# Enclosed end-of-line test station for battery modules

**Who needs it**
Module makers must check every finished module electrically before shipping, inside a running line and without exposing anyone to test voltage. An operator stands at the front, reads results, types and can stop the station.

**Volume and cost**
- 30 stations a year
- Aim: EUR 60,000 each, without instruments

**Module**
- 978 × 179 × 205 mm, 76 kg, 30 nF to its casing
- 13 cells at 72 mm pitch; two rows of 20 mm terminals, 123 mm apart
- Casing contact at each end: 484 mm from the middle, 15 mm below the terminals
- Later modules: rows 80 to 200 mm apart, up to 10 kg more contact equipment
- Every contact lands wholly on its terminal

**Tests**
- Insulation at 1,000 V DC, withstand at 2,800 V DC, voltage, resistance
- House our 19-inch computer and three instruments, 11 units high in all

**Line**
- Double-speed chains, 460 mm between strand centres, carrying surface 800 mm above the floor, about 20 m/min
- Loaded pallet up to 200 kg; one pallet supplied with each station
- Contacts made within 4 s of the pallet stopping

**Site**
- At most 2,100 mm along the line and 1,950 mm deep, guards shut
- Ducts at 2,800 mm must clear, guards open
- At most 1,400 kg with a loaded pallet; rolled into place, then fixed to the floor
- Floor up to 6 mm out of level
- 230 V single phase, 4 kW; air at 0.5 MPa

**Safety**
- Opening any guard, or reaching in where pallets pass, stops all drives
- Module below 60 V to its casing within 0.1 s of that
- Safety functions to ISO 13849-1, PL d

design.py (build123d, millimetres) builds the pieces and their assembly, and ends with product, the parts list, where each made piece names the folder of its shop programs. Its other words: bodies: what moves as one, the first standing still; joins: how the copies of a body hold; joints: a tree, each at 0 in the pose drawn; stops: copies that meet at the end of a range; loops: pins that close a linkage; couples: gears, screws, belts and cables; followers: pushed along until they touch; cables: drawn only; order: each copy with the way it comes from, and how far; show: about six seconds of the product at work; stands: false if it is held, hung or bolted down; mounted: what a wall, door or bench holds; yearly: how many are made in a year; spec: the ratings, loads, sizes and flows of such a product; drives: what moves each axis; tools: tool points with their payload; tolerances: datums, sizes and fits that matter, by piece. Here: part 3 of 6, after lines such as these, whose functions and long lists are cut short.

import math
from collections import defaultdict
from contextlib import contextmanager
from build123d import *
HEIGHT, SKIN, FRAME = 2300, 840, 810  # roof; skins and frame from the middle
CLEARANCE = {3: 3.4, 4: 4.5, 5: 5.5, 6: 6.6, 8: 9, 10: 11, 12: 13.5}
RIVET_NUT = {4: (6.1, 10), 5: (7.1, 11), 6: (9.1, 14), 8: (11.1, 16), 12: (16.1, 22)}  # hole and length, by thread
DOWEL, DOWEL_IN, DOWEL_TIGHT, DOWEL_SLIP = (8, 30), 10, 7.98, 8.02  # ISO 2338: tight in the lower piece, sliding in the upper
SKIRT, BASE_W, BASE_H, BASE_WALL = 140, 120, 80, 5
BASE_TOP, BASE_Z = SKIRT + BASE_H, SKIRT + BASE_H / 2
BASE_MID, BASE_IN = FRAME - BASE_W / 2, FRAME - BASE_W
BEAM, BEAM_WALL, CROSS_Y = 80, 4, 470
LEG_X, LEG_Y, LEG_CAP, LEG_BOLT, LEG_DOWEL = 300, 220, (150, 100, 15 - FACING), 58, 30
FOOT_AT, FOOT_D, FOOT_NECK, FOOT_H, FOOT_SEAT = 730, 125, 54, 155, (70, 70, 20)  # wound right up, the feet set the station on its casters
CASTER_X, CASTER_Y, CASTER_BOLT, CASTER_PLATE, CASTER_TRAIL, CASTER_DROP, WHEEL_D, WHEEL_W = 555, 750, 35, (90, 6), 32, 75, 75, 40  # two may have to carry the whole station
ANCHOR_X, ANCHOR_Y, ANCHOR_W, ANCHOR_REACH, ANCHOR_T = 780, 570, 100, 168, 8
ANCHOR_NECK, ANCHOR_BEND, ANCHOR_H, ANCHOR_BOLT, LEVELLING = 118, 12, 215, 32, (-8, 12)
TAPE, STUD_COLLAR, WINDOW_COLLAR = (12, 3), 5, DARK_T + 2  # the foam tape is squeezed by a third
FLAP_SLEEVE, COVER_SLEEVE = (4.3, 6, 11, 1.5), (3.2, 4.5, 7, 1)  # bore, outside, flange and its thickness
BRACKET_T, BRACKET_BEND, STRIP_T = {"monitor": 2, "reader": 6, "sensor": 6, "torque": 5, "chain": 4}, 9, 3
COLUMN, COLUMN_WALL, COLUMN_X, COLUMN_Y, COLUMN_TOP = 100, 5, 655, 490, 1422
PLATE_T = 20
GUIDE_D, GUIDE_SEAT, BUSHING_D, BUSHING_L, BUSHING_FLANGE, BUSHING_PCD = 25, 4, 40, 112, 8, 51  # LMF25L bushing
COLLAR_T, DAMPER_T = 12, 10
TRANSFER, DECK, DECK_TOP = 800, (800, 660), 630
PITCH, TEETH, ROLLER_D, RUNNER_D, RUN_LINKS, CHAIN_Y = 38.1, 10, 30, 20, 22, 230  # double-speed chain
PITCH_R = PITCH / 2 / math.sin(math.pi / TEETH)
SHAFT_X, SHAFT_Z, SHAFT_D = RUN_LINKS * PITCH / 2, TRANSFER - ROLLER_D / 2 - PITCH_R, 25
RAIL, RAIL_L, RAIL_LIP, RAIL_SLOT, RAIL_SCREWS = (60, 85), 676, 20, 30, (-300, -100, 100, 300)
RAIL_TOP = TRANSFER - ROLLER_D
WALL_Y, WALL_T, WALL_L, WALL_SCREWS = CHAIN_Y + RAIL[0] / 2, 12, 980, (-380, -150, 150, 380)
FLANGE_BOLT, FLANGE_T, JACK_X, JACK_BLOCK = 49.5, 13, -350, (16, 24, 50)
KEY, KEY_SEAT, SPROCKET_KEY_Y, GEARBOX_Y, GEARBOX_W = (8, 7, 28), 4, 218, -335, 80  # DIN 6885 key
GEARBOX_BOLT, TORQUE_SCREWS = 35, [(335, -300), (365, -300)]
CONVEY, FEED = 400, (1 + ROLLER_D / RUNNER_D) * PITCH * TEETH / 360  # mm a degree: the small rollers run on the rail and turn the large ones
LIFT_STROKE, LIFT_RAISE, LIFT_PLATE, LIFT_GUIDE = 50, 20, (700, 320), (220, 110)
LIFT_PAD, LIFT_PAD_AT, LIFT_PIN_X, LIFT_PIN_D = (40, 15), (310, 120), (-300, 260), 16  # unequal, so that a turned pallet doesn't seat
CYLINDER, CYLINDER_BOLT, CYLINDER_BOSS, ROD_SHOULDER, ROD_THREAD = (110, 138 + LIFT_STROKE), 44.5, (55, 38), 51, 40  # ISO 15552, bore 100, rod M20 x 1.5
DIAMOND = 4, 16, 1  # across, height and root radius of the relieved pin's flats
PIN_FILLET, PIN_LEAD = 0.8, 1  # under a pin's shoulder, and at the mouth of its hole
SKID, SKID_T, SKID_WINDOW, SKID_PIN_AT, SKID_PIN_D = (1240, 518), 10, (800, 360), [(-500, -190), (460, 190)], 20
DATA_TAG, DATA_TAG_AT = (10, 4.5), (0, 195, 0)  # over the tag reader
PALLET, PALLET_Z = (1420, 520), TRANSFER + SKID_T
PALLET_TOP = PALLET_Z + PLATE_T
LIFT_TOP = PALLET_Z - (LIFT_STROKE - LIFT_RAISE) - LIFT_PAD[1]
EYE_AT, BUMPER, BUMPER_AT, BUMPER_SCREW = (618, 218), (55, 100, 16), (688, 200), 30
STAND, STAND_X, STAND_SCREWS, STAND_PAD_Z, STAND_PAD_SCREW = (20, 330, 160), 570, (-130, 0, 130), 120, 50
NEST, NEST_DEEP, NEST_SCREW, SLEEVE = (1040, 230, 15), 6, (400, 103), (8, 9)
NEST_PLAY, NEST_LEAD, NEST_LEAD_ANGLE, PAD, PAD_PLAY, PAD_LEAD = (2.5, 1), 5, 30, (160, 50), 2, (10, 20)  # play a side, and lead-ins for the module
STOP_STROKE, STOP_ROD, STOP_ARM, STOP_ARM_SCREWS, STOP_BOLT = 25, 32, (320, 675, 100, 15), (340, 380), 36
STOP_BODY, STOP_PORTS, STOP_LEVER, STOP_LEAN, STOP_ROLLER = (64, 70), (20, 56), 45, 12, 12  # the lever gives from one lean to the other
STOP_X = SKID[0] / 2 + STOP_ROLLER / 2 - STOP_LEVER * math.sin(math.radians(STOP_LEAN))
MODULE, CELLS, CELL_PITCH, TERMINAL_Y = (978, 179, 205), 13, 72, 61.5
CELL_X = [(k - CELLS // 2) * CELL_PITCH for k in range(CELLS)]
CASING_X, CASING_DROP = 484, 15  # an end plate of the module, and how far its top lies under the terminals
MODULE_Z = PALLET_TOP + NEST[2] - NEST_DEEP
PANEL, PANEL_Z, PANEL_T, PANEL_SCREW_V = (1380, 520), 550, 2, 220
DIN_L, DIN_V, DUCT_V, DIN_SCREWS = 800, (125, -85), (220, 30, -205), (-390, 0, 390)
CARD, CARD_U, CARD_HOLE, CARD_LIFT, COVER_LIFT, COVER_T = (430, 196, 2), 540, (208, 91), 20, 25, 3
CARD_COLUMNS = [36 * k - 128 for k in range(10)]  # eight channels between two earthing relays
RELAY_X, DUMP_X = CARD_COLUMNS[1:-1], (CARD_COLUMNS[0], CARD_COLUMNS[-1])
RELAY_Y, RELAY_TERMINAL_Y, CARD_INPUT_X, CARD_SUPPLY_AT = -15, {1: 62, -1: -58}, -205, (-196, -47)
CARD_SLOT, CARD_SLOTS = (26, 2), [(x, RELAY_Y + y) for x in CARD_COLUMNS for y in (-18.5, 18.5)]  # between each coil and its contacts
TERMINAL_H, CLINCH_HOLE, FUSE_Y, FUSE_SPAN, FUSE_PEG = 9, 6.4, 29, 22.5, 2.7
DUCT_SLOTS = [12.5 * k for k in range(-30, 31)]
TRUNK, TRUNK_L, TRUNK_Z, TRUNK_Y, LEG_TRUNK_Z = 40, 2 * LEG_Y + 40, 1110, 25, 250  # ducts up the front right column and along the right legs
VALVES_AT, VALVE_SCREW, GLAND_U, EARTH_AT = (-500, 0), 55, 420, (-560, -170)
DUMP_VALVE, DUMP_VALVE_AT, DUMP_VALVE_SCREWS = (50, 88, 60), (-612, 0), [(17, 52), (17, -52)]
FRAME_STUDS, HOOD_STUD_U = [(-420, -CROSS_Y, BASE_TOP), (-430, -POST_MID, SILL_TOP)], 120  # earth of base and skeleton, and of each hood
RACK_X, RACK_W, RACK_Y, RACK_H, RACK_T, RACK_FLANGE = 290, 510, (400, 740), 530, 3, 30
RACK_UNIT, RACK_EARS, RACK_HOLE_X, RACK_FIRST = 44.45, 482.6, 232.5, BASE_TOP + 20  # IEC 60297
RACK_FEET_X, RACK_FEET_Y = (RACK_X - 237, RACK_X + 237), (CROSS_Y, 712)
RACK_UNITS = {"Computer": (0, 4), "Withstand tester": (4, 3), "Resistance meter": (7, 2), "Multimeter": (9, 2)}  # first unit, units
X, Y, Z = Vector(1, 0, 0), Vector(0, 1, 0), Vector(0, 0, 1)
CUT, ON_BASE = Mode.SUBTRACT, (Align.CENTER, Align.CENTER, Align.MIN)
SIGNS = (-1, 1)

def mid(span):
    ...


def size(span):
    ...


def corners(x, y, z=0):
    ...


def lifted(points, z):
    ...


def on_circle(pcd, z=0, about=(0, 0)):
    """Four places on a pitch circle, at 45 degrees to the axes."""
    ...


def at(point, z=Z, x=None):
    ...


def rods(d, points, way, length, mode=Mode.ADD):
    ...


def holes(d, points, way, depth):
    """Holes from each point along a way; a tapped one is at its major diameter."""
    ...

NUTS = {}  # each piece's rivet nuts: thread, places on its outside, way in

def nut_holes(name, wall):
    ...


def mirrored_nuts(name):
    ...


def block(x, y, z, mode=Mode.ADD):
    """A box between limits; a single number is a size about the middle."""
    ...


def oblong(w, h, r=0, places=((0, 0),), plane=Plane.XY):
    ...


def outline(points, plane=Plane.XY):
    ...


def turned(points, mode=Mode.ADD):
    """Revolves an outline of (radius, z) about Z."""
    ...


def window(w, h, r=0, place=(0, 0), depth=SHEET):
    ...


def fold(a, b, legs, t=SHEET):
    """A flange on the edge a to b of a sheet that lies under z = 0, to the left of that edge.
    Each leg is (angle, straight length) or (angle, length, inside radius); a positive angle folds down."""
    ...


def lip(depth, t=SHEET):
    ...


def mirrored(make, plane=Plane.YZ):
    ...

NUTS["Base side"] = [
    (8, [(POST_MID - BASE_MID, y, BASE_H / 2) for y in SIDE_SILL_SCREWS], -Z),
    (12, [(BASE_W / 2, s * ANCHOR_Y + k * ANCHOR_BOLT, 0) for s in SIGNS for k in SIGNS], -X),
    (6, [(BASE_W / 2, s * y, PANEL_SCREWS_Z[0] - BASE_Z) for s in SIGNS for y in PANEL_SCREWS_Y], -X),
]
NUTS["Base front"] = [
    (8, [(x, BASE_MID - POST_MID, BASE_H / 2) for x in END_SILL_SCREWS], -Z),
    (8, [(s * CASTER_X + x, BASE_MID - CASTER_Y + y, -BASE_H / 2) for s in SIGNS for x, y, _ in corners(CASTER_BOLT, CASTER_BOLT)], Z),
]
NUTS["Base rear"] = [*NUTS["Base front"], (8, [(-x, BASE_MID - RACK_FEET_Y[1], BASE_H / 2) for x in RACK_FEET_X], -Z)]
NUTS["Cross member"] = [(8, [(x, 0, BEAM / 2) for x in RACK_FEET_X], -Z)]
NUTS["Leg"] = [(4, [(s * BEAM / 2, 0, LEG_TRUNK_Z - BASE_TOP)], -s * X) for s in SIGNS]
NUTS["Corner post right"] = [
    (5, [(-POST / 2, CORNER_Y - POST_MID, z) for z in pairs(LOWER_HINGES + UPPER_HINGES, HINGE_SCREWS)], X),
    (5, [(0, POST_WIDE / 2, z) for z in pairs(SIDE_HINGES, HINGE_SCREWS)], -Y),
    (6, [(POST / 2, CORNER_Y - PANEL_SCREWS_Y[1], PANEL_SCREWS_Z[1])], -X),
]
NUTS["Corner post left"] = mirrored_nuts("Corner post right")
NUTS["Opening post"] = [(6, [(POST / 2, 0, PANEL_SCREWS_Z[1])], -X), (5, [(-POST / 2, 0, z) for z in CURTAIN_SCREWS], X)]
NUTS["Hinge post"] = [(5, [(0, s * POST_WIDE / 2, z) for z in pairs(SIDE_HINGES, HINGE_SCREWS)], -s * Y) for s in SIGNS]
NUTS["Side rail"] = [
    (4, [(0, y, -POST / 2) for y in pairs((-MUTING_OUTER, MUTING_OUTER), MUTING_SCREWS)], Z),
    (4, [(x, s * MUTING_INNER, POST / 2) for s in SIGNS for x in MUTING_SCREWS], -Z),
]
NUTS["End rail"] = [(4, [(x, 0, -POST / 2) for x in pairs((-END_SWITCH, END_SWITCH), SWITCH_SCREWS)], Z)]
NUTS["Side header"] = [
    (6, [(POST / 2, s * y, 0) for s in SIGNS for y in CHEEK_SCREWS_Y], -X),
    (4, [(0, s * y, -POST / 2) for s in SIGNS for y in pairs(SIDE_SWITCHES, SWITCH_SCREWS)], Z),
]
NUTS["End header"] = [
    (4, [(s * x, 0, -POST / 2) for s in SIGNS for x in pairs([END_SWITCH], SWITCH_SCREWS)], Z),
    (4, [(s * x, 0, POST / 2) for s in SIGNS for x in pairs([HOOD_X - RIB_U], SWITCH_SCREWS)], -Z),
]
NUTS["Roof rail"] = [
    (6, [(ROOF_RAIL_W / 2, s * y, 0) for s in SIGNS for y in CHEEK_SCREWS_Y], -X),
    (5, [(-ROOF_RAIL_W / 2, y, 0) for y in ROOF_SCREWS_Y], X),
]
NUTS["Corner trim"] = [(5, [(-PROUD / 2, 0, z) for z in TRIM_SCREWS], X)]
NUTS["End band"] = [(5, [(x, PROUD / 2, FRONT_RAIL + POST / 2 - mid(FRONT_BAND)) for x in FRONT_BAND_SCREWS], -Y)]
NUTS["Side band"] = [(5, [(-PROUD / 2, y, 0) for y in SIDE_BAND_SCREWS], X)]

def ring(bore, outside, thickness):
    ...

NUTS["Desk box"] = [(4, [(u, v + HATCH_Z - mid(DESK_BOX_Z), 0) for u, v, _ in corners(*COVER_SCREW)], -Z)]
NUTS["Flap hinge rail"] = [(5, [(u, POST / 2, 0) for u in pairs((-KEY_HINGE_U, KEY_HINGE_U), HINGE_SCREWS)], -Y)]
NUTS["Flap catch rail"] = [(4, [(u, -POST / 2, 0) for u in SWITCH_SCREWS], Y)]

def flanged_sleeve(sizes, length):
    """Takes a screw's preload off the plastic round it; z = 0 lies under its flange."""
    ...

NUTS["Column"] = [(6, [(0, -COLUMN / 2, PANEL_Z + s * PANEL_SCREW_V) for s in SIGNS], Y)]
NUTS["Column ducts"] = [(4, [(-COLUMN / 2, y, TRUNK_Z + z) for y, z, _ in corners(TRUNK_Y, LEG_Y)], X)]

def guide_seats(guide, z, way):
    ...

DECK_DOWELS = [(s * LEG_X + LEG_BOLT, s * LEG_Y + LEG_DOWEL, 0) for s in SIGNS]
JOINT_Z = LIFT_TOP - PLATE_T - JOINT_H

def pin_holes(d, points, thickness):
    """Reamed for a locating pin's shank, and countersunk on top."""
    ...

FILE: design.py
def make_lift_plate():
    with BuildPart() as piece:
        extrude(oblong(*LIFT_PLATE, 15), PLATE_T)
        guide_seats(LIFT_GUIDE, 0, Z)
        holes(CLEARANCE[12], [(0, 0, 0)], Z, PLATE_T)
        holes(6, corners(*LIFT_PAD_AT), Z, PLATE_T)
        pin_holes(LIFT_PIN_D, LIFT_PINS, PLATE_T)
    return piece.part


def make_lift_pad():
    d, h = LIFT_PAD
    with BuildPart() as piece:
        turned([(3.3, 0), (d / 2, 0), (d / 2, h - 1), (d / 2 - 1, h), (5.5, h), (5.5, h - 7), (3.3, h - 7)])
    return piece.part


def locating_pin(d, height, shank, play):
    """Pressed in up to its shoulder on z = 0; the tip leads in at 15 degrees."""
    r, s = (d - play) / 2, d / 2 - 2 + 0.015
    with BuildPart() as piece:
        turned([(0, -shank), (s - 0.5, -shank), (s, 1.5 - shank), (s, 0), (r, 0), (r, height - 8), (r - 8 * math.tan(math.radians(15)), height), (0, height)])
        fillet(piece.edges().filter_by(GeomType.CIRCLE).filter_by_position(Axis.Z, -0.1, 0.1).sort_by(SortBy.RADIUS)[0], PIN_FILLET)
    return piece.part


LIFT_PIN_H, SKID_PIN_H = TRANSFER - 3 - LIFT_TOP, PLATE_T + LIFT_RAISE + 10


def make_round_pin():
    return locating_pin(LIFT_PIN_D, LIFT_PIN_H, 18, 0.06)


def make_diamond_pin():
    with BuildPart() as piece:
        add(make_round_pin())
        across, high, root = DIAMOND
        extrude(oblong(LIFT_PIN_D, 2 * high, root, [(s * (across + LIFT_PIN_D) / 2, LIFT_PIN_H) for s in SIGNS], Plane.XZ), LIFT_PIN_D, both=True, mode=CUT)
    return piece.part


def make_skid_pin():
    return locating_pin(SKID_PIN_D, SKID_PIN_H, SKID_T - 0.5, 0.6)  # loose: the lift's pins do the locating


# ---------------------------------------------------------------- conveyor
def make_conveyor_wall():
    """x along the conveyor, y up from the deck."""
    h, axle = PALLET_Z - 1 - DECK_TOP, SHAFT_Z - DECK_TOP
    with BuildPart() as piece:
        with BuildSketch() as sketch:
            with Locations((0, h / 2)):
                Rectangle(WALL_L, h)
            fillet(sketch.vertices().group_by(Axis.Y)[-1], 15)
            with Locations((-SHAFT_X - 3, axle)):
                SlotOverall(48, 32, mode=CUT)
                with Locations(*[(0, s * FLANGE_BOLT) for s in SIGNS]):
                    SlotOverall(27, CLEARANCE[10], mode=CUT)
        extrude(amount=WALL_T)
        holes(32, [(SHAFT_X, axle, 0)], Z, WALL_T)
        holes(10, [(SHAFT_X, axle + s * FLANGE_BOLT, 0) for s in SIGNS], Z, WALL_T)
        holes(6, [(JACK_X, axle + s * 16, 0) for s in SIGNS], Z, WALL_T)
        holes(CLEARANCE[6], [(x, RAIL_TOP - RAIL_SLOT - DECK_TOP, 0) for x in RAIL_SCREWS], Z, WALL_T)
        holes(6, [(x, 0, WALL_T / 2) for x in WALL_SCREWS], Y, 14)
        holes(5, [(x, 0, WALL_T / 2) for x in WALL_SCREWS], Y, 19)
    return piece.part


def rail_section():
    """Outline and void of the chain rail: ledges for the small rollers, a groove under the large ones, lips, and a slot 8 in each side."""
    w, h, ledge = RAIL[0] / 2, RAIL[1], (ROLLER_D - RUNNER_D) / 2
    slot = [(w, 4), (w - 4, 4), (w - 4, 8), (w - 10, 8), (w - 10, -8), (w - 4, -8), (w - 4, -4), (w, -4)]
    half = [(5.5, -1), (5.5, ledge), (13, ledge), (13, RAIL_LIP), (19, RAIL_LIP), (19, 0), (w, 0), *[(y, z - RAIL_SLOT) for y, z in slot], (w, -h)]
    void = [(w - 5, -5), (w - 5, 13 - RAIL_SLOT), (w - 15, 13 - RAIL_SLOT), (w - 15, -13 - RAIL_SLOT), (w - 5, -13 - RAIL_SLOT), (w - 5, 5 - h)]
    return [side + [(-y, z) for y, z in side[::-1]] for side in (half, void)]


def make_chain_rail():
    outer, void = rail_section()
    with BuildPart() as piece:
        extrude(outline(outer, Plane.YZ), RAIL_L / 2, both=True)
        extrude(outline(void, Plane.YZ), RAIL_L / 2, both=True, mode=CUT)
    return piece.part


def make_slot_nut():
    with BuildPart() as piece:
        block(22, 15, (-5, 0))
        block(22, 7.8, (0, 2))
        holes(6, [(0, 0, 2)], -Z, 7)
    return piece.part


def make_chain():
    """Lies in the XY plane about the middle between its sprockets."""
    # Its link plates are drawn as two bands, and its lower run without sag
    wheel = [Vector(0, PITCH_R).rotate(Axis.Z, -k * 360 / TEETH) + Vector(SHAFT_X, 0) for k in range(TEETH // 2)]
    run = [Vector(k * PITCH - SHAFT_X, PITCH_R) for k in range(RUN_LINKS)]
    pins = [p * s for p in run + wheel for s in SIGNS]
    with BuildPart() as piece:
        with BuildSketch(Plane.XY.offset(8.5), Plane.XY.offset(-11.5)):
            SlotCenterToCenter(2 * SHAFT_X, 2 * PITCH_R + 16)
            SlotCenterToCenter(2 * SHAFT_X, 2 * PITCH_R - 16, mode=CUT)
        extrude(amount=3)
        rods(RUNNER_D, [p - Z * 8.5 for p in pins], Z, 17)
        rods(ROLLER_D, [p - Z * 4.5 for p in pins], Z, 9)
    return piece.part


def keyway(z):
    block(KEY[0], (0, SHAFT_D / 2 - KEY_SEAT + KEY[1] + 0.3), z, CUT)


SET_SCREW_Z = 19


def make_sprocket():
    with BuildPart() as piece:
        with BuildSketch():
            Circle(PITCH_R)
            with PolarLocations(PITCH_R, TEETH, 90):
                Circle(ROLLER_D / 2 + 0.1, mode=CUT)
        extrude(amount=7, both=True)
        rods(50, [(0, 0, 7)], Z, 22)
        holes(SHAFT_D, [(0, 0, -7)], Z, 36)
        keyway((-7, 29))
        holes(6, [(0, 0, SET_SCREW_Z)], X, 25)
    return piece.part


def make_key():
    with BuildPart() as piece:
        with BuildSketch():
            SlotOverall(KEY[2], KEY[0], rotation=90)
        extrude(amount=KEY[1])
    return piece.part


SHAFT_END = WALL_Y + WALL_T + 40
DRIVE_KEYS = (-SPROCKET_KEY_Y, SPROCKET_KEY_Y, GEARBOX_Y - GEARBOX_W / 2)


def conveyor_shaft(span, keys):
    with BuildPart() as piece:
        rods(SHAFT_D - 0.04, [(0, span[0], 0)], Y, size(span))
        chamfer(piece.edges().filter_by(GeomType.CIRCLE), 1)
        with BuildSketch(Plane.XY.offset(SHAFT_D / 2 - KEY_SEAT)):
            with Locations(*[(0, y) for y in keys]):
                SlotOverall(KEY[2], KEY[0], rotation=90)
        extrude(amount=KEY_SEAT, mode=CUT)
    return piece.part


def make_drive_shaft():
    return conveyor_shaft((GEARBOX_Y - GEARBOX_W + 10, SHAFT_END), DRIVE_KEYS)


def make_idler_shaft():
    return conveyor_shaft((-SHAFT_END, SHAFT_END), DRIVE_KEYS[:2])


def make_flange_bearing_housing():
    with BuildPart() as piece:
        with BuildSketch():
            with Locations(*[(0, s * FLANGE_BOLT) for s in SIGNS]):
                Circle(15.5)
            Polygon((14, -56), (31, -14), (31, 14), (14, 56), (-14, 56), (-31, 14), (-31, -14), (-14, -56), align=None)
        extrude(amount=FLANGE_T)
        turned([(0, 0), (34, 0), (34, 24), (31, 27), (0, 27)])
        turned([(0, 0), (17.05, 0), (17.05, 6), (21, 6), (21, 20), (17.05, 20), (17.05, 27), (0, 27)], CUT)
        holes(CLEARANCE[10], [(0, s * FLANGE_BOLT, 0) for s in SIGNS], Z, FLANGE_T)
    return piece.part


def make_flange_bearing_ring():
    with BuildPart() as piece:
        turned([(12.5, 2), (17, 2), (17, 6.05), (20.95, 6.05), (20.95, 19.95), (17, 19.95), (17, 36), (12.5, 36)])
        holes(6, [(0, 0, 31.5)], X, 17)
    return piece.part


def make_jack_block():
    w, t, long = JACK_BLOCK
    with BuildPart() as piece:
        extrude(oblong(w, long), t)
        holes(CLEARANCE[6], [(0, s * 16, 0) for s in SIGNS], Z, t)
        holes(8, [(-w / 2, 0, t / 2)], X, w)
    return piece.part


GEARBOX_HOLES = [(s * GEARBOX_BOLT, -GEARBOX_BOLT, 0) for s in SIGNS]


def make_gearmotor_case():
    """z = 0 is the face toward the conveyor; the motor lies toward -x."""
    with BuildPart() as piece:
        extrude(oblong(100, 125, 8, [(0, 12.5)]), GEARBOX_W)
        rods(70, [(-50, 40, 45)], -X, 25)
        rods(110, [(-75, 40, 45)], -X, 200)
        block((-190, -110), (0, 80), (90, 125))  # terminal box
        turned([(0, 0), (20.05, 0), (20.05, 20), (30, 20), (30, 60), (20.05, 60), (20.05, GEARBOX_W), (0, GEARBOX_W)], CUT)
        holes(8, GEARBOX_HOLES, Z, 14)
    return piece.part


def make_gearmotor_sleeve():
    with BuildPart() as piece:
        turned([(12.5, 0.5), (20, 0.5), (20, 20.05), (29.95, 20.05), (29.95, 59.95), (20, 59.95), (20, GEARBOX_W), (12.5, GEARBOX_W)])
        keyway((0, GEARBOX_W))
    return piece.part

def make_torque_bracket():
    """x from the drive shaft, y up from the deck."""
    axle, x, t = SHAFT_Z - DECK_TOP, (-100, 50), BRACKET_T["torque"]
    with BuildPart() as piece:
        block(x, (2 * t, axle - 22), (-t, 0))
        fold((x[0], 2 * t), (x[1], 2 * t), lip(52, t), t)
        holes(CLEARANCE[8], [(u, axle + v, 0) for u, v, _ in GEARBOX_HOLES], -Z, t)
        holes(CLEARANCE[8], [(u - SHAFT_X, 0, GEARBOX_Y - y) for u, y in TORQUE_SCREWS], Y, t)
    return piece.part


def make_stop_arm():
    start, end, w, t = STOP_ARM
    with BuildPart() as piece:
        extrude(oblong(end - start, w, 8, [((start + end) / 2, 0)]), t)
        holes(CLEARANCE[10], [(x, s * 30, 0) for x in STOP_ARM_SCREWS for s in SIGNS], Z, t)
        holes(8, [(STOP_X + x, y, 0) for x, y, _ in corners(STOP_BOLT, STOP_BOLT)], Z, t)
    return piece.part


STOP_Z = DECK_TOP + STOP_ARM[3]
STOP_PIVOT = PALLET_Z - 2 - STOP_ROLLER / 2 - STOP_LEVER * math.cos(math.radians(STOP_LEAN)) - STOP_Z


def make_stop_cylinder():
    w, h = STOP_BODY
    with BuildPart() as piece:
        extrude(oblong(2 * STOP_BOLT + 20, 2 * STOP_BOLT + 20, 6), 12)
        extrude(oblong(w, w, 14), h)
        holes(50, [(0, 0, 8)], Z, STOP_STROKE + 15)
        holes(STOP_ROD + 0.06, [(0, 0, 8)], Z, h)
        holes(CLEARANCE[8], corners(STOP_BOLT, STOP_BOLT), Z, 12)
        rods(12, [(0, -w / 2, z) for z in STOP_PORTS], -Y, 14)
    return piece.part


def make_stop_piston():
    """Its rod carries the lever's fork and, behind that, the hydraulic damper."""
    low, fork, r = 8 + STOP_STROKE, STOP_BODY[1] + STOP_STROKE + 1, STOP_ROD / 2
    with BuildPart() as piece:
        turned([(0, low), (24.95, low), (24.95, low + 15), (r, low + 15), (r, fork), (0, fork)])
        block((-18, 44), 36, (fork, fork + 6))
        for s in SIGNS:
            block(28, (s * 8.2, s * 18), (fork, STOP_PIVOT + 10))
        rods(8, [(0, -9, STOP_PIVOT)], Y, 18)
        block((20, 44), 20, (fork, STOP_PIVOT + 33))
        rods(6, [(20, 0, STOP_PIVOT + 25)], -X, 7.5)
    return piece.part


def make_stop_lever():
    """The skid pushes it back against the damper, and there it locks until the stop goes down."""
    with BuildPart() as piece:
        extrude(outline([(-8, 0), (8, 0), (4, STOP_LEVER), (-4, STOP_LEVER)], Plane.XZ), 8, both=True)
        rods(18, [(0, -8, 0)], Y, 16)
        rods(STOP_ROLLER, [(0, -15, STOP_LEVER)], Y, 30)  # its rollers are drawn fixed
        holes(8.1, [(0, -8, 0)], Y, 16)
    return piece.part


def make_rail_sensor(gap):
    """Screwed to a rail's slot on z = 0, looking up at the pallet."""
    with BuildPart() as piece:
        block(40, (-12, 20), (0, 8))
        block(40, (12, RAIL_SLOT + ROLLER_D - gap), (0, 25))
        holes(CLEARANCE[6], [(0, 0, 0)], Z, 8)
    return piece.part


# ---------------------------------------------------------------- pallet and module
SKID_PINS = [(x, y, 0) for x, y in SKID_PIN_AT]
LIFT_PINS = [(x, 0, 0) for x in LIFT_PIN_X]
SKID_BUSH_D, SKID_BUSH_L, LIFT_BUSH_D, LIFT_BUSH_L = 30, 20, 26, 16  # DIN 179


def make_skid():
    """The frame that stays on the chains while the pallet is raised."""
    with BuildPart() as piece:
        with BuildSketch():
            RectangleRounded(*SKID, 30)
            RectangleRounded(*SKID_WINDOW, 20, mode=CUT)
        extrude(amount=SKID_T)
        pin_holes(SKID_PIN_D, SKID_PINS, SKID_T)
        holes(DATA_TAG[0] + 0.2, [DATA_TAG_AT], Z, SKID_T)
    return piece.part


def make_data_tag():
    with BuildPart() as piece:
        rods(DATA_TAG[0], [(0, 0, 0)], Z, DATA_TAG[1])
    return piece.part


def make_pallet():
    w, h = PALLET
    with BuildPart() as piece:
        with BuildSketch() as sketch:
            Rectangle(w, h)
            with Locations(*[(s * w / 2, 0) for s in SIGNS]):
                Rectangle(50, 110, mode=CUT)
            fillet(sketch.vertices(), 10)
        extrude(amount=PLATE_T)
        holes(16, corners(*EYE_AT), Z, PLATE_T)
        holes(SKID_BUSH_D + 0.1, SKID_PINS, Z, PLATE_T)
        holes(LIFT_BUSH_D + 0.1, LIFT_PINS, Z, PLATE_T)
        holes(6, corners(*NEST_SCREW) + [(x, y + s * BUMPER_SCREW, 0) for x, y, _ in corners(*BUMPER_AT) for s in SIGNS], Z, PLATE_T)
        stands = [(s * (STAND_X - STAND[0] / 2), y, 0) for s in SIGNS for y in STAND_SCREWS]
        holes(CLEARANCE[8], stands, Z, PLATE_T)
        holes(15, stands, Z, 9)
    return piece.part


def pallet_bush(bore, outside, length):
    with BuildPart() as piece:
        r = outside / 2
        turned([(bore / 2 + 1, 0), (r - 0.5, 0), (r, 1), (r, length), (bore / 2, length), (bore / 2, 1)])
    return piece.part


def make_skid_bush():
    return pallet_bush(SKID_PIN_D, SKID_BUSH_D, SKID_BUSH_L)


def make_lift_bush():
    return pallet_bush(LIFT_PIN_D, LIFT_BUSH_D, LIFT_BUSH_L)


def make_eye_bolt():
    with BuildPart() as piece:
        turned([(0, -18), (8, -18), (8, 0), (17.5, 0), (17.5, 8), (12, 16), (0, 16)])
        with Locations(at((0, 0, 36), Y)):
            Torus(24.5, 7)
    return piece.part


def make_sleeve():
    """Takes a screw's preload off the plastic round it."""
    with BuildPart() as piece:
        turned([(3.1, 0), (SLEEVE[0] / 2, 0), (SLEEVE[0] / 2, SLEEVE[1]), (3.1, SLEEVE[1])])
    return piece.part


def sleeved_holes(points, thickness):
    holes(SLEEVE[0] + 0.1, points, Z, thickness)
    holes(11, [(x, y, SLEEVE[1]) for x, y, _ in points], Z, thickness)


BUMPER_SCREWS = [(0, s * BUMPER_SCREW, 0) for s in SIGNS]


def make_pallet_bumper():
    with BuildPart() as piece:
        extrude(oblong(*BUMPER[:2], 6), BUMPER[2])
        sleeved_holes(BUMPER_SCREWS, BUMPER[2])
    return piece.part


def make_end_stand():
    """x across the pallet, y up from it."""
    t, w, h = STAND
    with BuildPart() as piece:
        with BuildSketch() as sketch:
            with Locations((0, h / 2)):
                Rectangle(w, h)
            fillet(sketch.vertices().group_by(Axis.Y)[-1], 8)
        extrude(amount=t)
        holes(CLEARANCE[8], [(s * STAND_PAD_SCREW, STAND_PAD_Z, 0) for s in SIGNS], Z, t)
        holes(8, [(u, 0, t / 2) for u in STAND_SCREWS], Y, 18)
        holes(6.8, [(u, 0, t / 2) for u in STAND_SCREWS], Y, 24)
    return piece.part


def pad_section():
    """Height and reach from the stand, with the lead-in at the top."""
    h, reach, (across, down) = PAD[1] / 2, STAND_X - STAND[0] - MODULE[0] / 2 - PAD_PLAY, PAD_LEAD
    return [(-h, 0), (h, 0), (h, reach - across), (h - down, reach), (-h, reach)]


def make_end_pad():
    screws = [(s * STAND_PAD_SCREW, 0, 0) for s in SIGNS]
    with BuildPart() as piece:
        extrude(outline(pad_section(), Plane.YZ), PAD[0] / 2, both=True)
        holes(8, screws, Z, 24)
        holes(6.8, screws, Z, 30)
    return piece.part


def make_nest():
    with BuildPart() as piece:
        extrude(oblong(*NEST[:2], 10), NEST[2])
        pocket = MODULE[0] + 2 * NEST_PLAY[0], MODULE[1] + 2 * NEST_PLAY[1], 6
        extrude(oblong(*pocket, plane=Plane.XY.offset(NEST[2])), -NEST_DEEP, mode=CUT)
        extrude(oblong(*pocket, plane=Plane.XY.offset(NEST[2] - NEST_LEAD)), NEST_LEAD, taper=-NEST_LEAD_ANGLE, mode=CUT)
        sleeved_holes(corners(*NEST_SCREW), NEST[2])
    return piece.part


def make_module():
    long, w, h = MODULE
    with BuildPart() as piece:
        extrude(oblong(long, w, 8), h - CASING_DROP)
        extrude(oblong(CELL_PITCH - 2, w - 5, 4, [(x, 0) for x in CELL_X]), h - 3)
        rods(20, [(x, s * TERMINAL_Y, h - 3) for x in CELL_X for s in SIGNS], Z, 3)
    return piece.part


# ---------------------------------------------------------------- electrics
CARD_POSTS_X = [-CARD_HOLE[0], *map(mid, zip(CARD_COLUMNS[::2], CARD_COLUMNS[1::2]))]  # a post beside each pair of terminals
CARD_HOLES = [(x, s * CARD_HOLE[1], 0) for x in CARD_POSTS_X for s in SIGNS] + [(-CARD_HOLE[0], RELAY_Y - 19, 0), (CARD_HOLE[0], RELAY_TERMINAL_Y[-1] - 14, 0)]
COVER_HOLES = [(CARD_POSTS_X[k], s * CARD_HOLE[1], 0) for k in (0, 2, 5) for s in SIGNS]
STANDOFFS = [(CARD_U + y, -x, 0) for x, y, _ in CARD_HOLES]  # the card stands on end, with its 24 V side up
VALVE_NUTS = [(VALVES_AT[0] + s * VALVE_SCREW, VALVES_AT[1]) for s in SIGNS]
DUMP_VALVE_NUTS = [(DUMP_VALVE_AT[0] + u, DUMP_VALVE_AT[1] + v) for u, v in DUMP_VALVE_SCREWS]
PANEL_NUTS = [*VALVE_NUTS, *DUMP_VALVE_NUTS, EARTH_AT]


NUTS["Electrical panel"] = [(4, [(u, v, 0) for u in DIN_SCREWS for v in DIN_V + DUCT_V], -Z)]


def make_electrical_panel():
    x, y = PANEL[0] / 2, PANEL[1] / 2
    with BuildPart() as piece:
        extrude(oblong(*PANEL), -PANEL_T)
        fold((-x, -y), (x, -y), [(-90, 56)], PANEL_T)
        fold((x, y), (-x, y), [(-90, 16)], PANEL_T)
        holes(CLEARANCE[6], corners(COLUMN_X, PANEL_SCREW_V), -Z, PANEL_T)
        nut_holes("Electrical panel", PANEL_T)
        holes(CLINCH_HOLE, PANEL_NUTS, -Z, PANEL_T)
        holes(4.2, STANDOFFS, -Z, PANEL_T)
        holes(25.5, [(GLAND_U, -y - 2 * PANEL_T, 32)], Y, PANEL_T)
    return piece.part


def make_din_rail():
    half = [(13.5, 0), (13.5, 6.5), (17.5, 6.5), (17.5, 7.5), (12.5, 7.5), (12.5, 1)]  # IEC 60715 top hat 35 x 7.5
    with BuildPart() as piece:
        extrude(outline(half + [(-y, z) for y, z in half[::-1]], Plane.YZ), DIN_L / 2, both=True)
        holes(CLEARANCE[4], [(u, 0, 0) for u in DIN_SCREWS], Z, 1)
    return piece.part


def make_wiring_duct():
    with BuildPart() as piece:
        block(DIN_L, 40, (0, 60))
        block(DIN_L, 36, (2, 60), CUT)
        extrude(oblong(7, 40, 0, [(u, 0) for u in DUCT_SLOTS], Plane.XY.offset(12)), 48, mode=CUT)
        holes(CLEARANCE[4], [(u, 0, 0) for u in DIN_SCREWS], Z, 2)
    return piece.part


def make_cable_duct():  # drawn without its lid
    with BuildPart() as piece:
        block(TRUNK_L, TRUNK, (0, TRUNK))
        block(TRUNK_L, TRUNK - 4, (2, TRUNK), CUT)
        holes(CLEARANCE[4], [(s * LEG_Y, 0, 0) for s in SIGNS], Z, 2)
    return piece.part


# Width, height and depth of what is clipped on the rails
DEVICES = {"Controller": (150, 100, 75), "Input output module": (70, 100, 75), "Safety relay": (45, 100, 115), "Network switch": (45, 100, 80),
           "Cell meter": (70, 110, 40), "Residual current breaker": (36, 85, 75), "Circuit breaker": (18, 85, 75),
           "Contactor": (45, 78, 90), "Power supply": (63, 125, 115), "Fuse terminals": (100, 60, 50), "Terminal strip": (100, 60, 50),
           "Servo drive": (50, 160, 150), "Inverter": (72, 142, 140)}


def rail_device(name):
    """A case with lower shoulders for its terminals, and a clip on its back."""
    w, h, deep = DEVICES[name]
    with BuildPart() as piece:
        block(w, h, (3, 0.7 * deep))
        block(w, 0.55 * h, (3, deep))
        block(w, 35, (6.5, 7.5), CUT)
        block(w, 33.8, (3, 6.5), CUT)
        count = max(int(w // 9), 2)
        holes(4.5, [((k + 0.5) * w / count - w / 2, s * 0.39 * h, 0.7 * deep) for k in range(count) for s in SIGNS], -Z, 4)
    return piece.part


def make_controller():
    return rail_device("Controller")


def make_input_output_module():
    return rail_device("Input output module")


def make_safety_relay():
    return rail_device("Safety relay")


def make_network_switch():
    return rail_device("Network switch")


def make_cell_meter():
    with BuildPart() as piece:
        add(rail_device("Cell meter"))
        rods(9, [(-18, v, 28) for v in (-24, -12, 0, 12, 24)], Z, 20)
        rods(15, [(16, v, 28) for v in (-14, 14)], Z, 20)
    return piece.part


def make_residual_current_breaker():
    return rail_device("Residual current breaker")


def make_circuit_breaker():
    return rail_device("Circuit breaker")


def make_contactor():
    return rail_device("Contactor")


def make_power_supply():
    return rail_device("Power supply")


def make_fuse_terminals():
    return rail_device("Fuse terminals")


def make_terminal_strip():
    return rail_device("Terminal strip")


def make_servo_drive():
    return rail_device("Servo drive")


def make_inverter():
    return rail_device("Inverter")


def make_valve_manifold():
    with BuildPart() as piece:
        block(2 * VALVE_SCREW + 20, 70, (0, 25))
        for s in SIGNS:
            block((s * 4, s * 30), 150, (25, 60))
        holes(CLEARANCE[5], [(s * VALVE_SCREW, 0, 0) for s in SIGNS], Z, 25)
    return piece.part


def make_dump_valve():
    """Inlet on top, outlet at the right, silencer below, and a solenoid for each channel in front."""
    w, h, deep = DUMP_VALVE
    with BuildPart() as piece:
        block(w, h + 32, (0, 5))
        block(w, h, (0, deep))
        rods(20, [(0, -h / 2, deep / 2)], -Y, 50)
        for s in SIGNS:
            block(22, (s * 4, s * 34), (deep, deep + 14))
        holes(CLEARANCE[5], lifted(DUMP_VALVE_SCREWS, 0), Z, 5)
    return piece.part


def make_switching_card():
    with BuildPart() as piece:
        extrude(oblong(*CARD[:2], 3), CARD[2])
        holes(3.2, CARD_HOLES, Z, CARD[2])
        holes(FUSE_PEG, [(x, FUSE_Y + FUSE_SPAN / 2, 0) for x in RELAY_X], Z, CARD[2])  # for the fuse holders' pegs
        with BuildSketch(), Locations(*CARD_SLOTS):
            SlotOverall(*CARD_SLOT)
        extrude(amount=CARD[2], mode=CUT)
    return piece.part


def make_card_cover():
    with BuildPart() as piece:
        extrude(oblong(CARD[0] + 6, CARD[1] + 6, 6), COVER_T)
        holes(COVER_SLEEVE[1] + 0.1, COVER_HOLES, Z, COVER_T)
    return piece.part


def make_cover_sleeve():
    return flanged_sleeve(COVER_SLEEVE, COVER_T)


def make_cover_post():
    with BuildPart() as piece:
        with BuildSketch():
            RegularPolygon(2.75, 6, major_radius=False)
        extrude(amount=COVER_LIFT)
        rods(3, [(0, 0, 0)], -Z, 6)
        holes(3, [(0, 0, COVER_LIFT)], -Z, 8)
    return piece.part


def make_standoff():
    with BuildPart() as piece:
        turned([(1.5, 0), (2.1, 0), (2.1, CARD_LIFT), (1.5, CARD_LIFT)])
    return piece.part


def make_clinch_nut():
    with BuildPart() as piece:
        turned([(2.5, -0.9), (CLINCH_HOLE / 2, -0.9), (CLINCH_HOLE / 2, 0), (4.35, 0), (4.35, 2), (2.5, 2)])
    return piece.part


def make_cable_gland():
    with BuildPart() as piece:
        turned([(7.5, -12), (12.5, -12), (12.5, 0), (16, 0), (16, 6), (14, 6), (14, 22), (10, 28), (7.5, 28)])
    return piece.part


def make_gland_nut():
    with BuildPart() as piece:
        with BuildSketch():
            RegularPolygon(16, 6, major_radius=False)
            Circle(12.5, mode=CUT)
        extrude(amount=6)
    return piece.part


def rack_holes(name):
    """Heights of a unit's ear screws above its lower edge."""
    return 6.35, RACK_UNITS[name][1] * RACK_UNIT - 6.35


RACK_SCREWS_V = [RACK_FIRST - BASE_TOP + first * RACK_UNIT + v for name, (first, _) in RACK_UNITS.items() for v in rack_holes(name)]
NUTS["Rack side right"] = [(5, [(size(RACK_Y), v, RACK_HOLE_X - RACK_W / 2) for v in RACK_SCREWS_V], -X)]
NUTS["Rack side left"] = mirrored_nuts("Rack side right")


def make_rack_side_right():
    """x runs toward the instruments' fronts, y up from the base."""
    bend, long = 2 * RACK_T, size(RACK_Y)
    with BuildPart() as piece:
        block((0, long - bend), (bend, RACK_H), (-RACK_T, 0))
        fold((0, bend), (long - bend - 2, bend), lip(RACK_FLANGE, RACK_T), RACK_T)
        fold((long - bend, bend + 2), (long - bend, RACK_H), lip(RACK_FLANGE, RACK_T), RACK_T)
        window(220, 380, 20, (long / 2 - 10, RACK_H / 2), RACK_T)
        holes(CLEARANCE[8], [(y - RACK_Y[0], 0, RACK_FEET_X[1] - RACK_X - RACK_W / 2) for y in RACK_FEET_Y], Y, RACK_T)
        nut_holes("Rack side right", RACK_T)
    return piece.part


def make_rack_side_left():
    return mirrored(make_rack_side_right)


RACK_DEEP = 300


def rack_instrument(name):
    """The ears bear on z = 0; y runs up from the lower edge."""
    h = RACK_UNITS[name][1] * RACK_UNIT
    with BuildPart() as piece:
        block(RACK_EARS, (0.4, h - 0.4), (0, 3))
        block(430, (2, h - 2), (-RACK_DEEP, 12))
        block((-190, -20), (16, h - 16), (10, 12), CUT)
        rods(14, [(u, h / 2, 12) for u in (30, 65, 100, 135, 170)], Z, 6)
        holes(CLEARANCE[5], [(s * RACK_HOLE_X, v, 0) for s in SIGNS for v in rack_holes(name)], Z, 3)
    return piece.part


def make_computer():
    return rack_instrument("Computer")


def make_withstand_tester():
    return rack_instrument("Withstand tester")


def make_resistance_meter():
    return rack_instrument("Resistance meter")


def make_multimeter():
    return rack_instrument("Multimeter")


# ---------------------------------------------------------------- screws and nuts
HEADS = {3: (5.5, 2.5), 4: (7, 3), 5: (8.5, 4), 6: (10, 5), 8: (13, 6), 10: (16, 8), 12: (18, 10)}  # head diameter, key
BUTTON_HEADS = {3: (5.7, 1.65), 4: (7.6, 2.2), 5: (9.5, 2.75), 6: (10.5, 3.3), 8: (14, 4.4)}  # diameter, height
HEXAGONS = {3: (5.5, 2.4), 4: (7, 3.2), 5: (8, 4.7), 6: (10, 5.2), 8: (13, 6.8), 10: (16, 8.4), 20: (30, 10)}  # flats, height; the M20 is a thin one
HEX_HEADS = {8: (13, 5.3), 12: (18, 7.5)}


def socket(key, top, depth):
    with BuildSketch(Plane.XY.offset(top)) as sketch:
        RegularPolygon(key / 2, 6, major_radius=False)
    extrude(sketch.sketch, -depth, mode=CUT)


def shank(d, length):
    return [(0, -length), (0.4 * d, -length), (d / 2, 0.1 * d - length), (d / 2, 0)]


def make_cap_screw(d, length):
    r, key = HEADS[d][0] / 2, HEADS[d][1]
    with BuildPart() as piece:
        turned(shank(d, length) + [(r, 0), (r, 0.9 * d), (r - 0.1 * d, d), (0, d)])
        socket(key, d, 0.55 * d)
    return piece.part


def make_button_screw(d, length):
    r, h = BUTTON_HEADS[d][0] / 2, BUTTON_HEADS[d][1]
    with BuildPart() as piece:
        turned(shank(d, length) + [(r, 0), (r, 0.15 * h), (0.9 * r, 0.4 * h), (0.42 * r, h), (0, h)])
        socket(0.6 * d, h, 0.6 * h)
    return piece.part


def make_hex_bolt(d, length):
    with BuildPart() as piece:
        turned(shank(d, length) + [(0, 0)])
        with BuildSketch():
            RegularPolygon(HEX_HEADS[d][0] / 2, 6, major_radius=False)
        extrude(amount=HEX_HEADS[d][1])
    return piece.part


def make_set_screw(d, length):
    with BuildPart() as piece:
        turned(shank(d, length) + [(0, 0)])
        socket(d / 2, 0, d / 2)
    return piece.part


def make_rivet_nut(d):  # drawn without its bulge behind the wall
    r, long = RIVET_NUT[d][0] / 2 + 0.03, RIVET_NUT[d][1]
    with BuildPart() as piece:
        turned([(d / 2, 0), (r, 0), (r, 1 - long), (r - 0.4, -long), (d / 2, -long)])
    return piece.part


def make_nut(d):
    with BuildPart() as piece:
        with BuildSketch():
            RegularPolygon(HEXAGONS[d][0] / 2, 6, major_radius=False)
            Circle(d / 2, mode=CUT)
        extrude(amount=HEXAGONS[d][1])
    return piece.part


WASHER_T = 2.5


def make_washer():
    return ring(13, 24, WASHER_T)


def make_dowel():
    (d, long), tip = DOWEL, 0.8
    with BuildPart() as piece:
        turned([(0, 0), (d / 2 - tip, 0), (d / 2, tip), (d / 2, long - tip), (d / 2 - tip, long), (0, long)])
    return piece.part


# ---------------------------------------------------------------- putting it together
PLACES, BODIES = defaultdict(list), defaultdict(list, frame=[])
JOINS, JOINTS, STOPS, LOOPS, COUPLES, FOLLOWERS, ORDER, PROBES = [], [], [], [], [], [], [], []
open_steps, at_hand = [ORDER], ["frame"]
HERE, TURNED = Location(), Rot(0, 0, 180)
FRONT, RIGHT, REAR, LEFT = (Rot(0, 0, turn) * at((0, -SKIN, 0), -Y, X) for turn in (0, 90, 180, 270))  # x to the right, y up, z out


def point(frame, p=(0, 0, 0)):
    return [round(v, 3) for v in (frame * Pos(*p)).position]


def way_in(frame, way):
    return [round(a - b, 3) for a, b in zip(point(frame, tuple(way)), point(frame))]


def copies(piece, *places, body=None):
    names = [f"{piece}-{len(PLACES[piece]) + k + 1}" for k in range(len(places))]
    PLACES[piece] += places
    BODIES[body or at_hand[-1]] += names
    return names


def step(names, way, travel=None, **more):
    open_steps[-1].append({"put": names, "from": list(way), "travel": travel or 120, **more})
    return names


def put(piece, place, way=Z, travel=None, body=None):
    """One copy, brought along a way of its own frame."""
    return step(copies(piece, place, body=body), way_in(place, way), travel)[0]


def put_all(piece, frame, points, way=Z, travel=None, body=None):
    """Copies at points of a frame, all with their z along the way that they come from."""
    return step(copies(piece, *[frame * at(p, way) for p in points], body=body), way_in(frame, way), travel)


def screws(kind, frame, points, way=Z, body=None, by=()):
    """by: the moves, from the screws' places outward, that lead round what is in the way."""
    names = put_all("Screw " + kind, frame, points, way, int(kind.split("x")[1].split()[0]) + 5, body)
    return detour(names, *[way_in(frame, move) for move in by])


def detour(names, *moves):
    if moves:
        last = open_steps[-1][-1]
        last["path"] = [list(Vector(last.pop("from")) * last.pop("travel")), *map(list, moves)]
    return names


def unit(fixed, moving, place, body, way=Z, travel=None):
    """The two parts of a bought unit, in one step."""
    return step(copies(fixed, place) + copies(moving, place, body=body), way_in(place, way), travel)


def join(kind, piece, *others):
    JOINS.extend([piece, other, kind] for other in others)
    return piece


def weld(piece, *others):
    return join("weld", piece, *others)


@contextmanager
def group(name, way, travel=None, body=None):
    """What is built aside and then brought in as one."""
    open_steps.append([])
    at_hand.append(body or at_hand[-1])
    yield
    at_hand.pop()
    steps = open_steps.pop()
    open_steps[-1].append({"group": name, "steps": steps})
    step(["@" + name], way, travel)


def joint(name, kind, on, frame, axis, span=None, **more):
    JOINTS.append({"name": name, "type": kind, "on": on, "moves": name, "at": point(frame), "axis": way_in(frame, axis), **({"range": list(span)} if span else {}), **more})


def stop(name, value, a, b):
    STOPS.append({"joint": name, "at": value, "between": [a, b]})


def set_nuts(*names, kind=None):
    """Rivet nuts go in after the coat."""
    for name in names:
        piece, _, k = name.rpartition("-")
        for d, points, way in NUTS[kind or piece]:
            for nut in put_all(f"Rivet nut M{d}", PLACES[piece][int(k) - 1], points, -way, 30):
                join("crimp", nut, name)


def all_of(*pieces):
    return [f"{piece}-{k + 1}" for piece in pieces for k in range(len(PLACES[piece]))]


def fit_stud(host, frame, spot, way):
    """A stud with the nut that clamps a wire's eye."""
    weld(put_all("Weld stud", frame, [spot], way)[0], host)
    put_all("Nut M4", frame, [Vector(spot) + way * STUD_COLLAR], way, 30)


def fit_dowels(frame, points, z, hosts):
    """Reamed through both pieces once they are lined up and screwed down."""
    for dowel, host in zip(put_all("Dowel", frame, lifted(points, z - DOWEL_IN), Z, 40), hosts):
        join("press", dowel, host)


def fit_duct(place):
    put("Cable duct", place, Z, 60)
    screws("M4x10 button", place, [(s * LEG_Y, 0, 2) for s in SIGNS])


def build_base():
    """MIG welded on a jig; its pads and caps are then faced in one setting, and it is painted."""
    sides = [put("Base side", turn * Pos(BASE_MID, 0, BASE_Z)) for turn in (TURNED, HERE)]
    for name, turn in (("Base front", HERE), ("Base rear", TURNED)):
        weld(put(name, turn * Pos(0, -BASE_MID, BASE_Z)), *sides)
    cross = [weld(put("Cross member", Pos(0, s * CROSS_Y, BASE_Z)), *sides) for s in SIGNS]
    for i, side in zip(SIGNS, sides):
        sleeper = weld(put("Sleeper", Pos(i * LEG_X, 0, BASE_Z)), *cross)
        for j, member in zip(SIGNS, cross):
            leg = weld(put("Leg", Pos(i * LEG_X, j * LEG_Y, BASE_TOP)), sleeper)
            weld(put("Leg cap", Pos(i * LEG_X, j * LEG_Y, DECK_TOP - PLATE_T - LEG_CAP[2])), leg)
            weld(put("Column pad", Pos(i * COLUMN_X, j * COLUMN_Y, BASE_TOP)), side, member)
            weld(put("Foot seat", Pos(i * FOOT_AT, j * FOOT_AT, SKIRT), -Z), side)
    fit_stud(cross[0], HERE, FRAME_STUDS[0], Z)
    set_nuts(*all_of("Base side", "Base front", "Base rear"), cross[1], *all_of("Leg")[2:])
    for s in SIGNS:
        fit_duct(at((LEG_X + s * BEAM / 2, 0, LEG_TRUNK_Z), s * X, Y))
    for x, y, _ in corners(FOOT_AT, FOOT_AT):
        with group(f"foot {len(PLACES['Levelling foot']) + 1}", -Z, 60):
            put("Levelling foot", Pos(x, y, 0))
            put("Nut M20 thin", Pos(x, y, SKIRT - FOOT_SEAT[2] - HEXAGONS[20][1]))
    for k, (x, y, _) in enumerate(corners(CASTER_X, CASTER_Y), 1):
        place, name = Pos(x, y, SKIRT), f"caster {k}"
        axle = place * at((-CASTER_TRAIL, 0, -CASTER_DROP), Y)
        step(copies("Caster fork", place) + copies("Caster wheel", axle, body=name), -Z)
        screws("M8x20 button", place, corners(CASTER_BOLT, CASTER_BOLT, -CASTER_PLATE[1]), -Z)
        joint(name, "hinge", "frame", axle, Z)
    for turn in (HERE, TURNED):
        for s in SIGNS:
            place, face = turn * Pos(ANCHOR_X, s * ANCHOR_Y, 0), turn * at((FRAME + ANCHOR_T, s * ANCHOR_Y, 0), X, Y)
            with group(f"anchor {len(PLACES['Anchor foot']) + 1}", way_in(place, X)):
                foot = put("Anchor foot", place)
                upright = weld(put("Anchor upright", place * at((0, 0, 0), X, Y), Y), foot)
                weld(put("Anchor gusset", place * at((ANCHOR_T, ANCHOR_T / 2, ANCHOR_T), -Y, X), X), foot, upright)
                weld(put("Anchor head", face, Y), upright)
            bolts = [(k * ANCHOR_BOLT, BASE_Z, 0) for k in SIGNS]
            put_all("Washer M12", face, bolts, Z, 20)
            screws("M12x30 hex", face, lifted(bolts, WASHER_T))


def fit_bushings(guide, z):
    put_all("Ball bushing", HERE, corners(*guide, z))
    screws("M5x12", HERE, [p for c in corners(*guide) for p in on_circle(BUSHING_PCD, z + BUSHING_FLANGE - 5, c)])


def fit_collars(shafts, guide, z, way, body):
    for shaft, p in zip(shafts, corners(*guide, z)):
        join("clamp", put("Clamp collar", Pos(*p), way, body=body), shaft)


def build_lift():
    under = DECK_TOP - PLATE_T
    put("Deck", Pos(0, 0, DECK_TOP))
    screws("M10x30", HERE, [(x + s * LEG_BOLT, y, under - LEG_CAP[2]) for x, y, _ in corners(LEG_X, LEG_Y) for s in SIGNS], -Z)
    fit_dowels(HERE, DECK_DOWELS, under, all_of("Leg cap")[::3])
    put("Stop arm", Pos(0, 0, DECK_TOP))
    screws("M10x30", HERE, [(x, s * 30, STOP_Z) for x in STOP_ARM_SCREWS for s in SIGNS])
    stopper = Pos(STOP_X, 0, STOP_Z)
    lever = stopper * Pos(0, 0, STOP_PIVOT) * Rot(0, STOP_LEAN, 0)
    step(copies("Stop cylinder", stopper) + copies("Stop piston", stopper, body="pallet stop") + copies("Stop lever", lever, body="stop lever"), Z)
    screws("M8x25", stopper, corners(STOP_BOLT, STOP_BOLT, 12))
    joint("pallet stop", "slide", "frame", stopper, Z, (-STOP_STROKE, 0))
    joint("stop lever", "hinge", "pallet stop", lever, Y, (-2 * STOP_LEAN, 0), holds_by="load", after={"pallet stop": -STOP_STROKE})
    fit_bushings(LIFT_GUIDE, DECK_TOP)
    unit("Lift cylinder", "Lift piston", Pos(0, 0, under), "lift", -Z)
    screws("M10x35", HERE, corners(CYLINDER_BOLT, CYLINDER_BOLT, DECK_TOP))
    put("Nut M20x1.5 thin", Pos(0, 0, JOINT_Z - HEXAGONS[20][1]), body="lift")
    put("Floating joint", Pos(0, 0, JOINT_Z), body="lift")
    plate = Pos(0, 0, LIFT_TOP - PLATE_T)
    with group("lift table", Z, body="lift"):
        table = put("Lift plate", plate)
        for name, p in zip(("Round pin", "Diamond pin"), lifted(LIFT_PINS, LIFT_TOP)):
            join("press", put(name, Pos(*p)), table)
        put_all("Lift pad", HERE, corners(*LIFT_PAD_AT, LIFT_TOP))
        screws("M6x20", HERE, corners(*LIFT_PAD_AT, LIFT_TOP + LIFT_PAD[1] - 7))
        shafts = step(copies("Lift shaft", *[plate * Pos(*p) for p in corners(*LIFT_GUIDE, GUIDE_SEAT)]), -Z)
        screws("M10x30", HERE, corners(*LIFT_GUIDE, LIFT_TOP))
    screws("M12x35", HERE, [(0, 0, LIFT_TOP)], body="lift")
    fit_collars(shafts, LIFT_GUIDE, DECK_TOP + BUSHING_FLANGE - BUSHING_L - LIFT_STROKE - COLLAR_T, -Z, "lift")
    joint("lift", "slide", "frame", plate, Z, (0, LIFT_STROKE))
    stop("lift", 0, "Lift piston-1", "Lift cylinder-1")
    stop("lift", LIFT_STROKE, "Clamp collar-1", "Ball bushing-1")

def fit_conveyor_wall(s):
    slot_z = RAIL_TOP - RAIL_SLOT
    with group(f"conveyor side {len(PLACES['Chain rail']) + 1}", s * Y):
        put("Chain rail", Pos(0, s * CHAIN_Y, RAIL_TOP))
        for x, out in [(x, s) for x in RAIL_SCREWS] + [(0, -s)]:
            put("Slot nut", at((x, s * CHAIN_Y + out * (RAIL[0] / 2 - 4), slot_z), out * Y, X), X)
        sensor = at((0, s * (CHAIN_Y - RAIL[0] / 2), slot_z), -s * Y, s * X)
        put("Pallet sensor" if s < 0 else "Tag reader", sensor)
        screws("M6x16", sensor, [(0, 0, 8)])
        put("Conveyor wall", at((0, s * WALL_Y + (s > 0) * WALL_T, DECK_TOP), -Y, X), -s * Z)
        screws("M6x20", HERE, [(x, s * (WALL_Y + WALL_T), slot_z) for x in RAIL_SCREWS], s * Y)
    screws("M6x30", HERE, [(x, s * (WALL_Y + WALL_T / 2), DECK_TOP - PLATE_T) for x in WALL_SCREWS], -Z)


def build_conveyor():
    shafts = [("conveyor drive", "Drive shaft", SHAFT_X, DRIVE_KEYS), ("conveyor idler", "Idler shaft", -SHAFT_X, DRIVE_KEYS[:2])]
    fit_conveyor_wall(1)
    for body, name, x, keys in shafts:
        with group(name.lower(), -Y, body=body):
            put(name, Pos(x, 0, SHAFT_Z))
            step(copies("Key", *[Pos(x, y, SHAFT_Z + SHAFT_D / 2 - KEY_SEAT) for y in keys[:2]]), Z)
            for s in SIGNS:
                wheel = at((x, s * CHAIN_Y, SHAFT_Z), -s * Y, s * X)
                put("Sprocket", wheel, -Z)
                screws("M6x12 set", wheel, [(SHAFT_D / 2 + 12, 0, SET_SCREW_Z)], X)
        joint(body, "hinge", "frame", Pos(x, 0, SHAFT_Z), Y, after={"pallet stop": -STOP_STROKE})
    fit_conveyor_wall(-1)
    for s in SIGNS:
        for body, _, x, _ in shafts:
            seat = at((x, s * (WALL_Y + WALL_T), SHAFT_Z), s * Y, s * X)
            unit("Flange bearing housing", "Flange bearing ring", seat, body)
            screws("M10x25" if x > 0 else "M10x35", seat, [(0, k * FLANGE_BOLT, FLANGE_T) for k in SIGNS])
            if x < 0:
                put_all("Nut M10", seat, [(0, k * FLANGE_BOLT, -WALL_T) for k in SIGNS], -Z, 14)
            screws("M6x6 set", seat, [(SHAFT_D / 2 + 6, 0, 31.5)], X, body)
        jack = at((JACK_X, s * (WALL_Y + WALL_T), SHAFT_Z), s * Y, X)
        put("Jack block", jack)
        screws("M6x35", jack, [(0, k * 16, JACK_BLOCK[1]) for k in SIGNS])
        put_all("Nut M8", jack, [(JACK_BLOCK[0] / 2, 0, JACK_BLOCK[1] / 2)], X)
        screws("M8x60 hex", jack, [(34 + 60 - SHAFT_X - JACK_X, 0, JACK_BLOCK[1] / 2)], X)
        step(copies("Chain", at((0, s * CHAIN_Y, SHAFT_Z), -Y, X)), Z, in_place="wound")  # laid on and closed with a connecting link
    put("Key", Pos(SHAFT_X, DRIVE_KEYS[2], SHAFT_Z + SHAFT_D / 2 - KEY_SEAT), body="conveyor drive")
    gearbox = at((SHAFT_X, GEARBOX_Y, SHAFT_Z), -Y, X)
    with group("gearmotor", -Y):
        unit("Gearmotor case", "Gearmotor sleeve", gearbox, "conveyor drive")
        put("Torque bracket", gearbox * Pos(0, DECK_TOP - SHAFT_Z, 0), -Z)
        screws("M8x16", gearbox, lifted(GEARBOX_HOLES, -BRACKET_T["torque"]), -Z)
    screws("M8x16", HERE, lifted(TORQUE_SCREWS, DECK_TOP + BRACKET_T["torque"]))
    for k in (1, 2):
        COUPLES.append({"follows": "conveyor idler", "drive": "conveyor drive", "ratio": 1, "between": [f"Sprocket-{k + 2}", f"Sprocket-{k}"], "belt": f"Chain-{k}"})


def sleeved_screws(frame, points):
    put_all("Sleeve", frame, points)
    screws("M6x20", frame, lifted(points, SLEEVE[1]))


def build_pallet():
    with group("skid", Z, body="convey"):
        skid = put("Skid", Pos(0, 0, TRANSFER))
        for pin in put_all("Skid pin", HERE, lifted(SKID_PINS, PALLET_Z)):
            join("press", pin, skid)
        join("glue", put("Data tag", Pos(0, 0, TRANSFER) * Pos(*DATA_TAG_AT), -Z, 20), skid)
    with group("pallet", Z, body="pallet rise"):
        pallet = put("Pallet", Pos(0, 0, PALLET_Z))
        for bush in put_all("Skid bush", HERE, lifted(SKID_PINS, PALLET_Z)) + put_all("Lift bush", HERE, lifted(LIFT_PINS, PALLET_Z)):
            join("glue", bush, pallet)  # retaining compound, cured on a master's pins
        step(copies("Eye bolt", *[Pos(*p) for p in corners(*EYE_AT, PALLET_TOP)]), Z)
        for p in corners(*BUMPER_AT, PALLET_TOP):
            put("Pallet bumper", Pos(*p))
            sleeved_screws(Pos(*p), BUMPER_SCREWS)
        put("Nest", Pos(0, 0, PALLET_TOP))
        sleeved_screws(Pos(0, 0, PALLET_TOP), corners(*NEST_SCREW))
        for turn in (HERE, TURNED):
            stand = turn * at((STAND_X - STAND[0], 0, PALLET_TOP), X, Y)
            put("End stand", stand, Y)
            screws("M8x25", stand, [(u, 9 - PLATE_T, STAND[0] / 2) for u in STAND_SCREWS], -Y)
            put("End pad", stand * at((0, STAND_PAD_Z, 0), -Z, -X))
            screws("M8x40", stand, [(s * STAND_PAD_SCREW, STAND_PAD_Z, STAND[0]) for s in SIGNS])
    joint("convey", "slide", "frame", Pos(0, 0, TRANSFER), X, (-CONVEY, CONVEY), lifts_off=True, comes_out=True, after={"pallet stop": -STOP_STROKE})
    joint("pallet rise", "slide", "convey", Pos(0, 0, PALLET_Z), Z, (0, SKID_PIN_H), comes_out=True)
    stop("pallet rise", 0, pallet, skid)
    FOLLOWERS.append({"joint": "pallet rise", "between": [pallet, "Lift pad-1"], "toward": -1})
    # The skid is no wheel: it rides on the chains' large rollers, which slip under it at the stop
    COUPLES.append({"follows": "convey", "drive": "conveyor drive", "ratio": round(FEED, 3), "between": [skid, "Sprocket-1"], "belt": "Chain-1"})


def load_module():
    """From the front, in under the probes and down into the nest."""
    module = detour(put("Module", Pos(0, 0, MODULE_Z), Z, 2 * NEST_DEEP, "pallet rise"), -700 * Y)
    join("rests", module, "Nest-1")
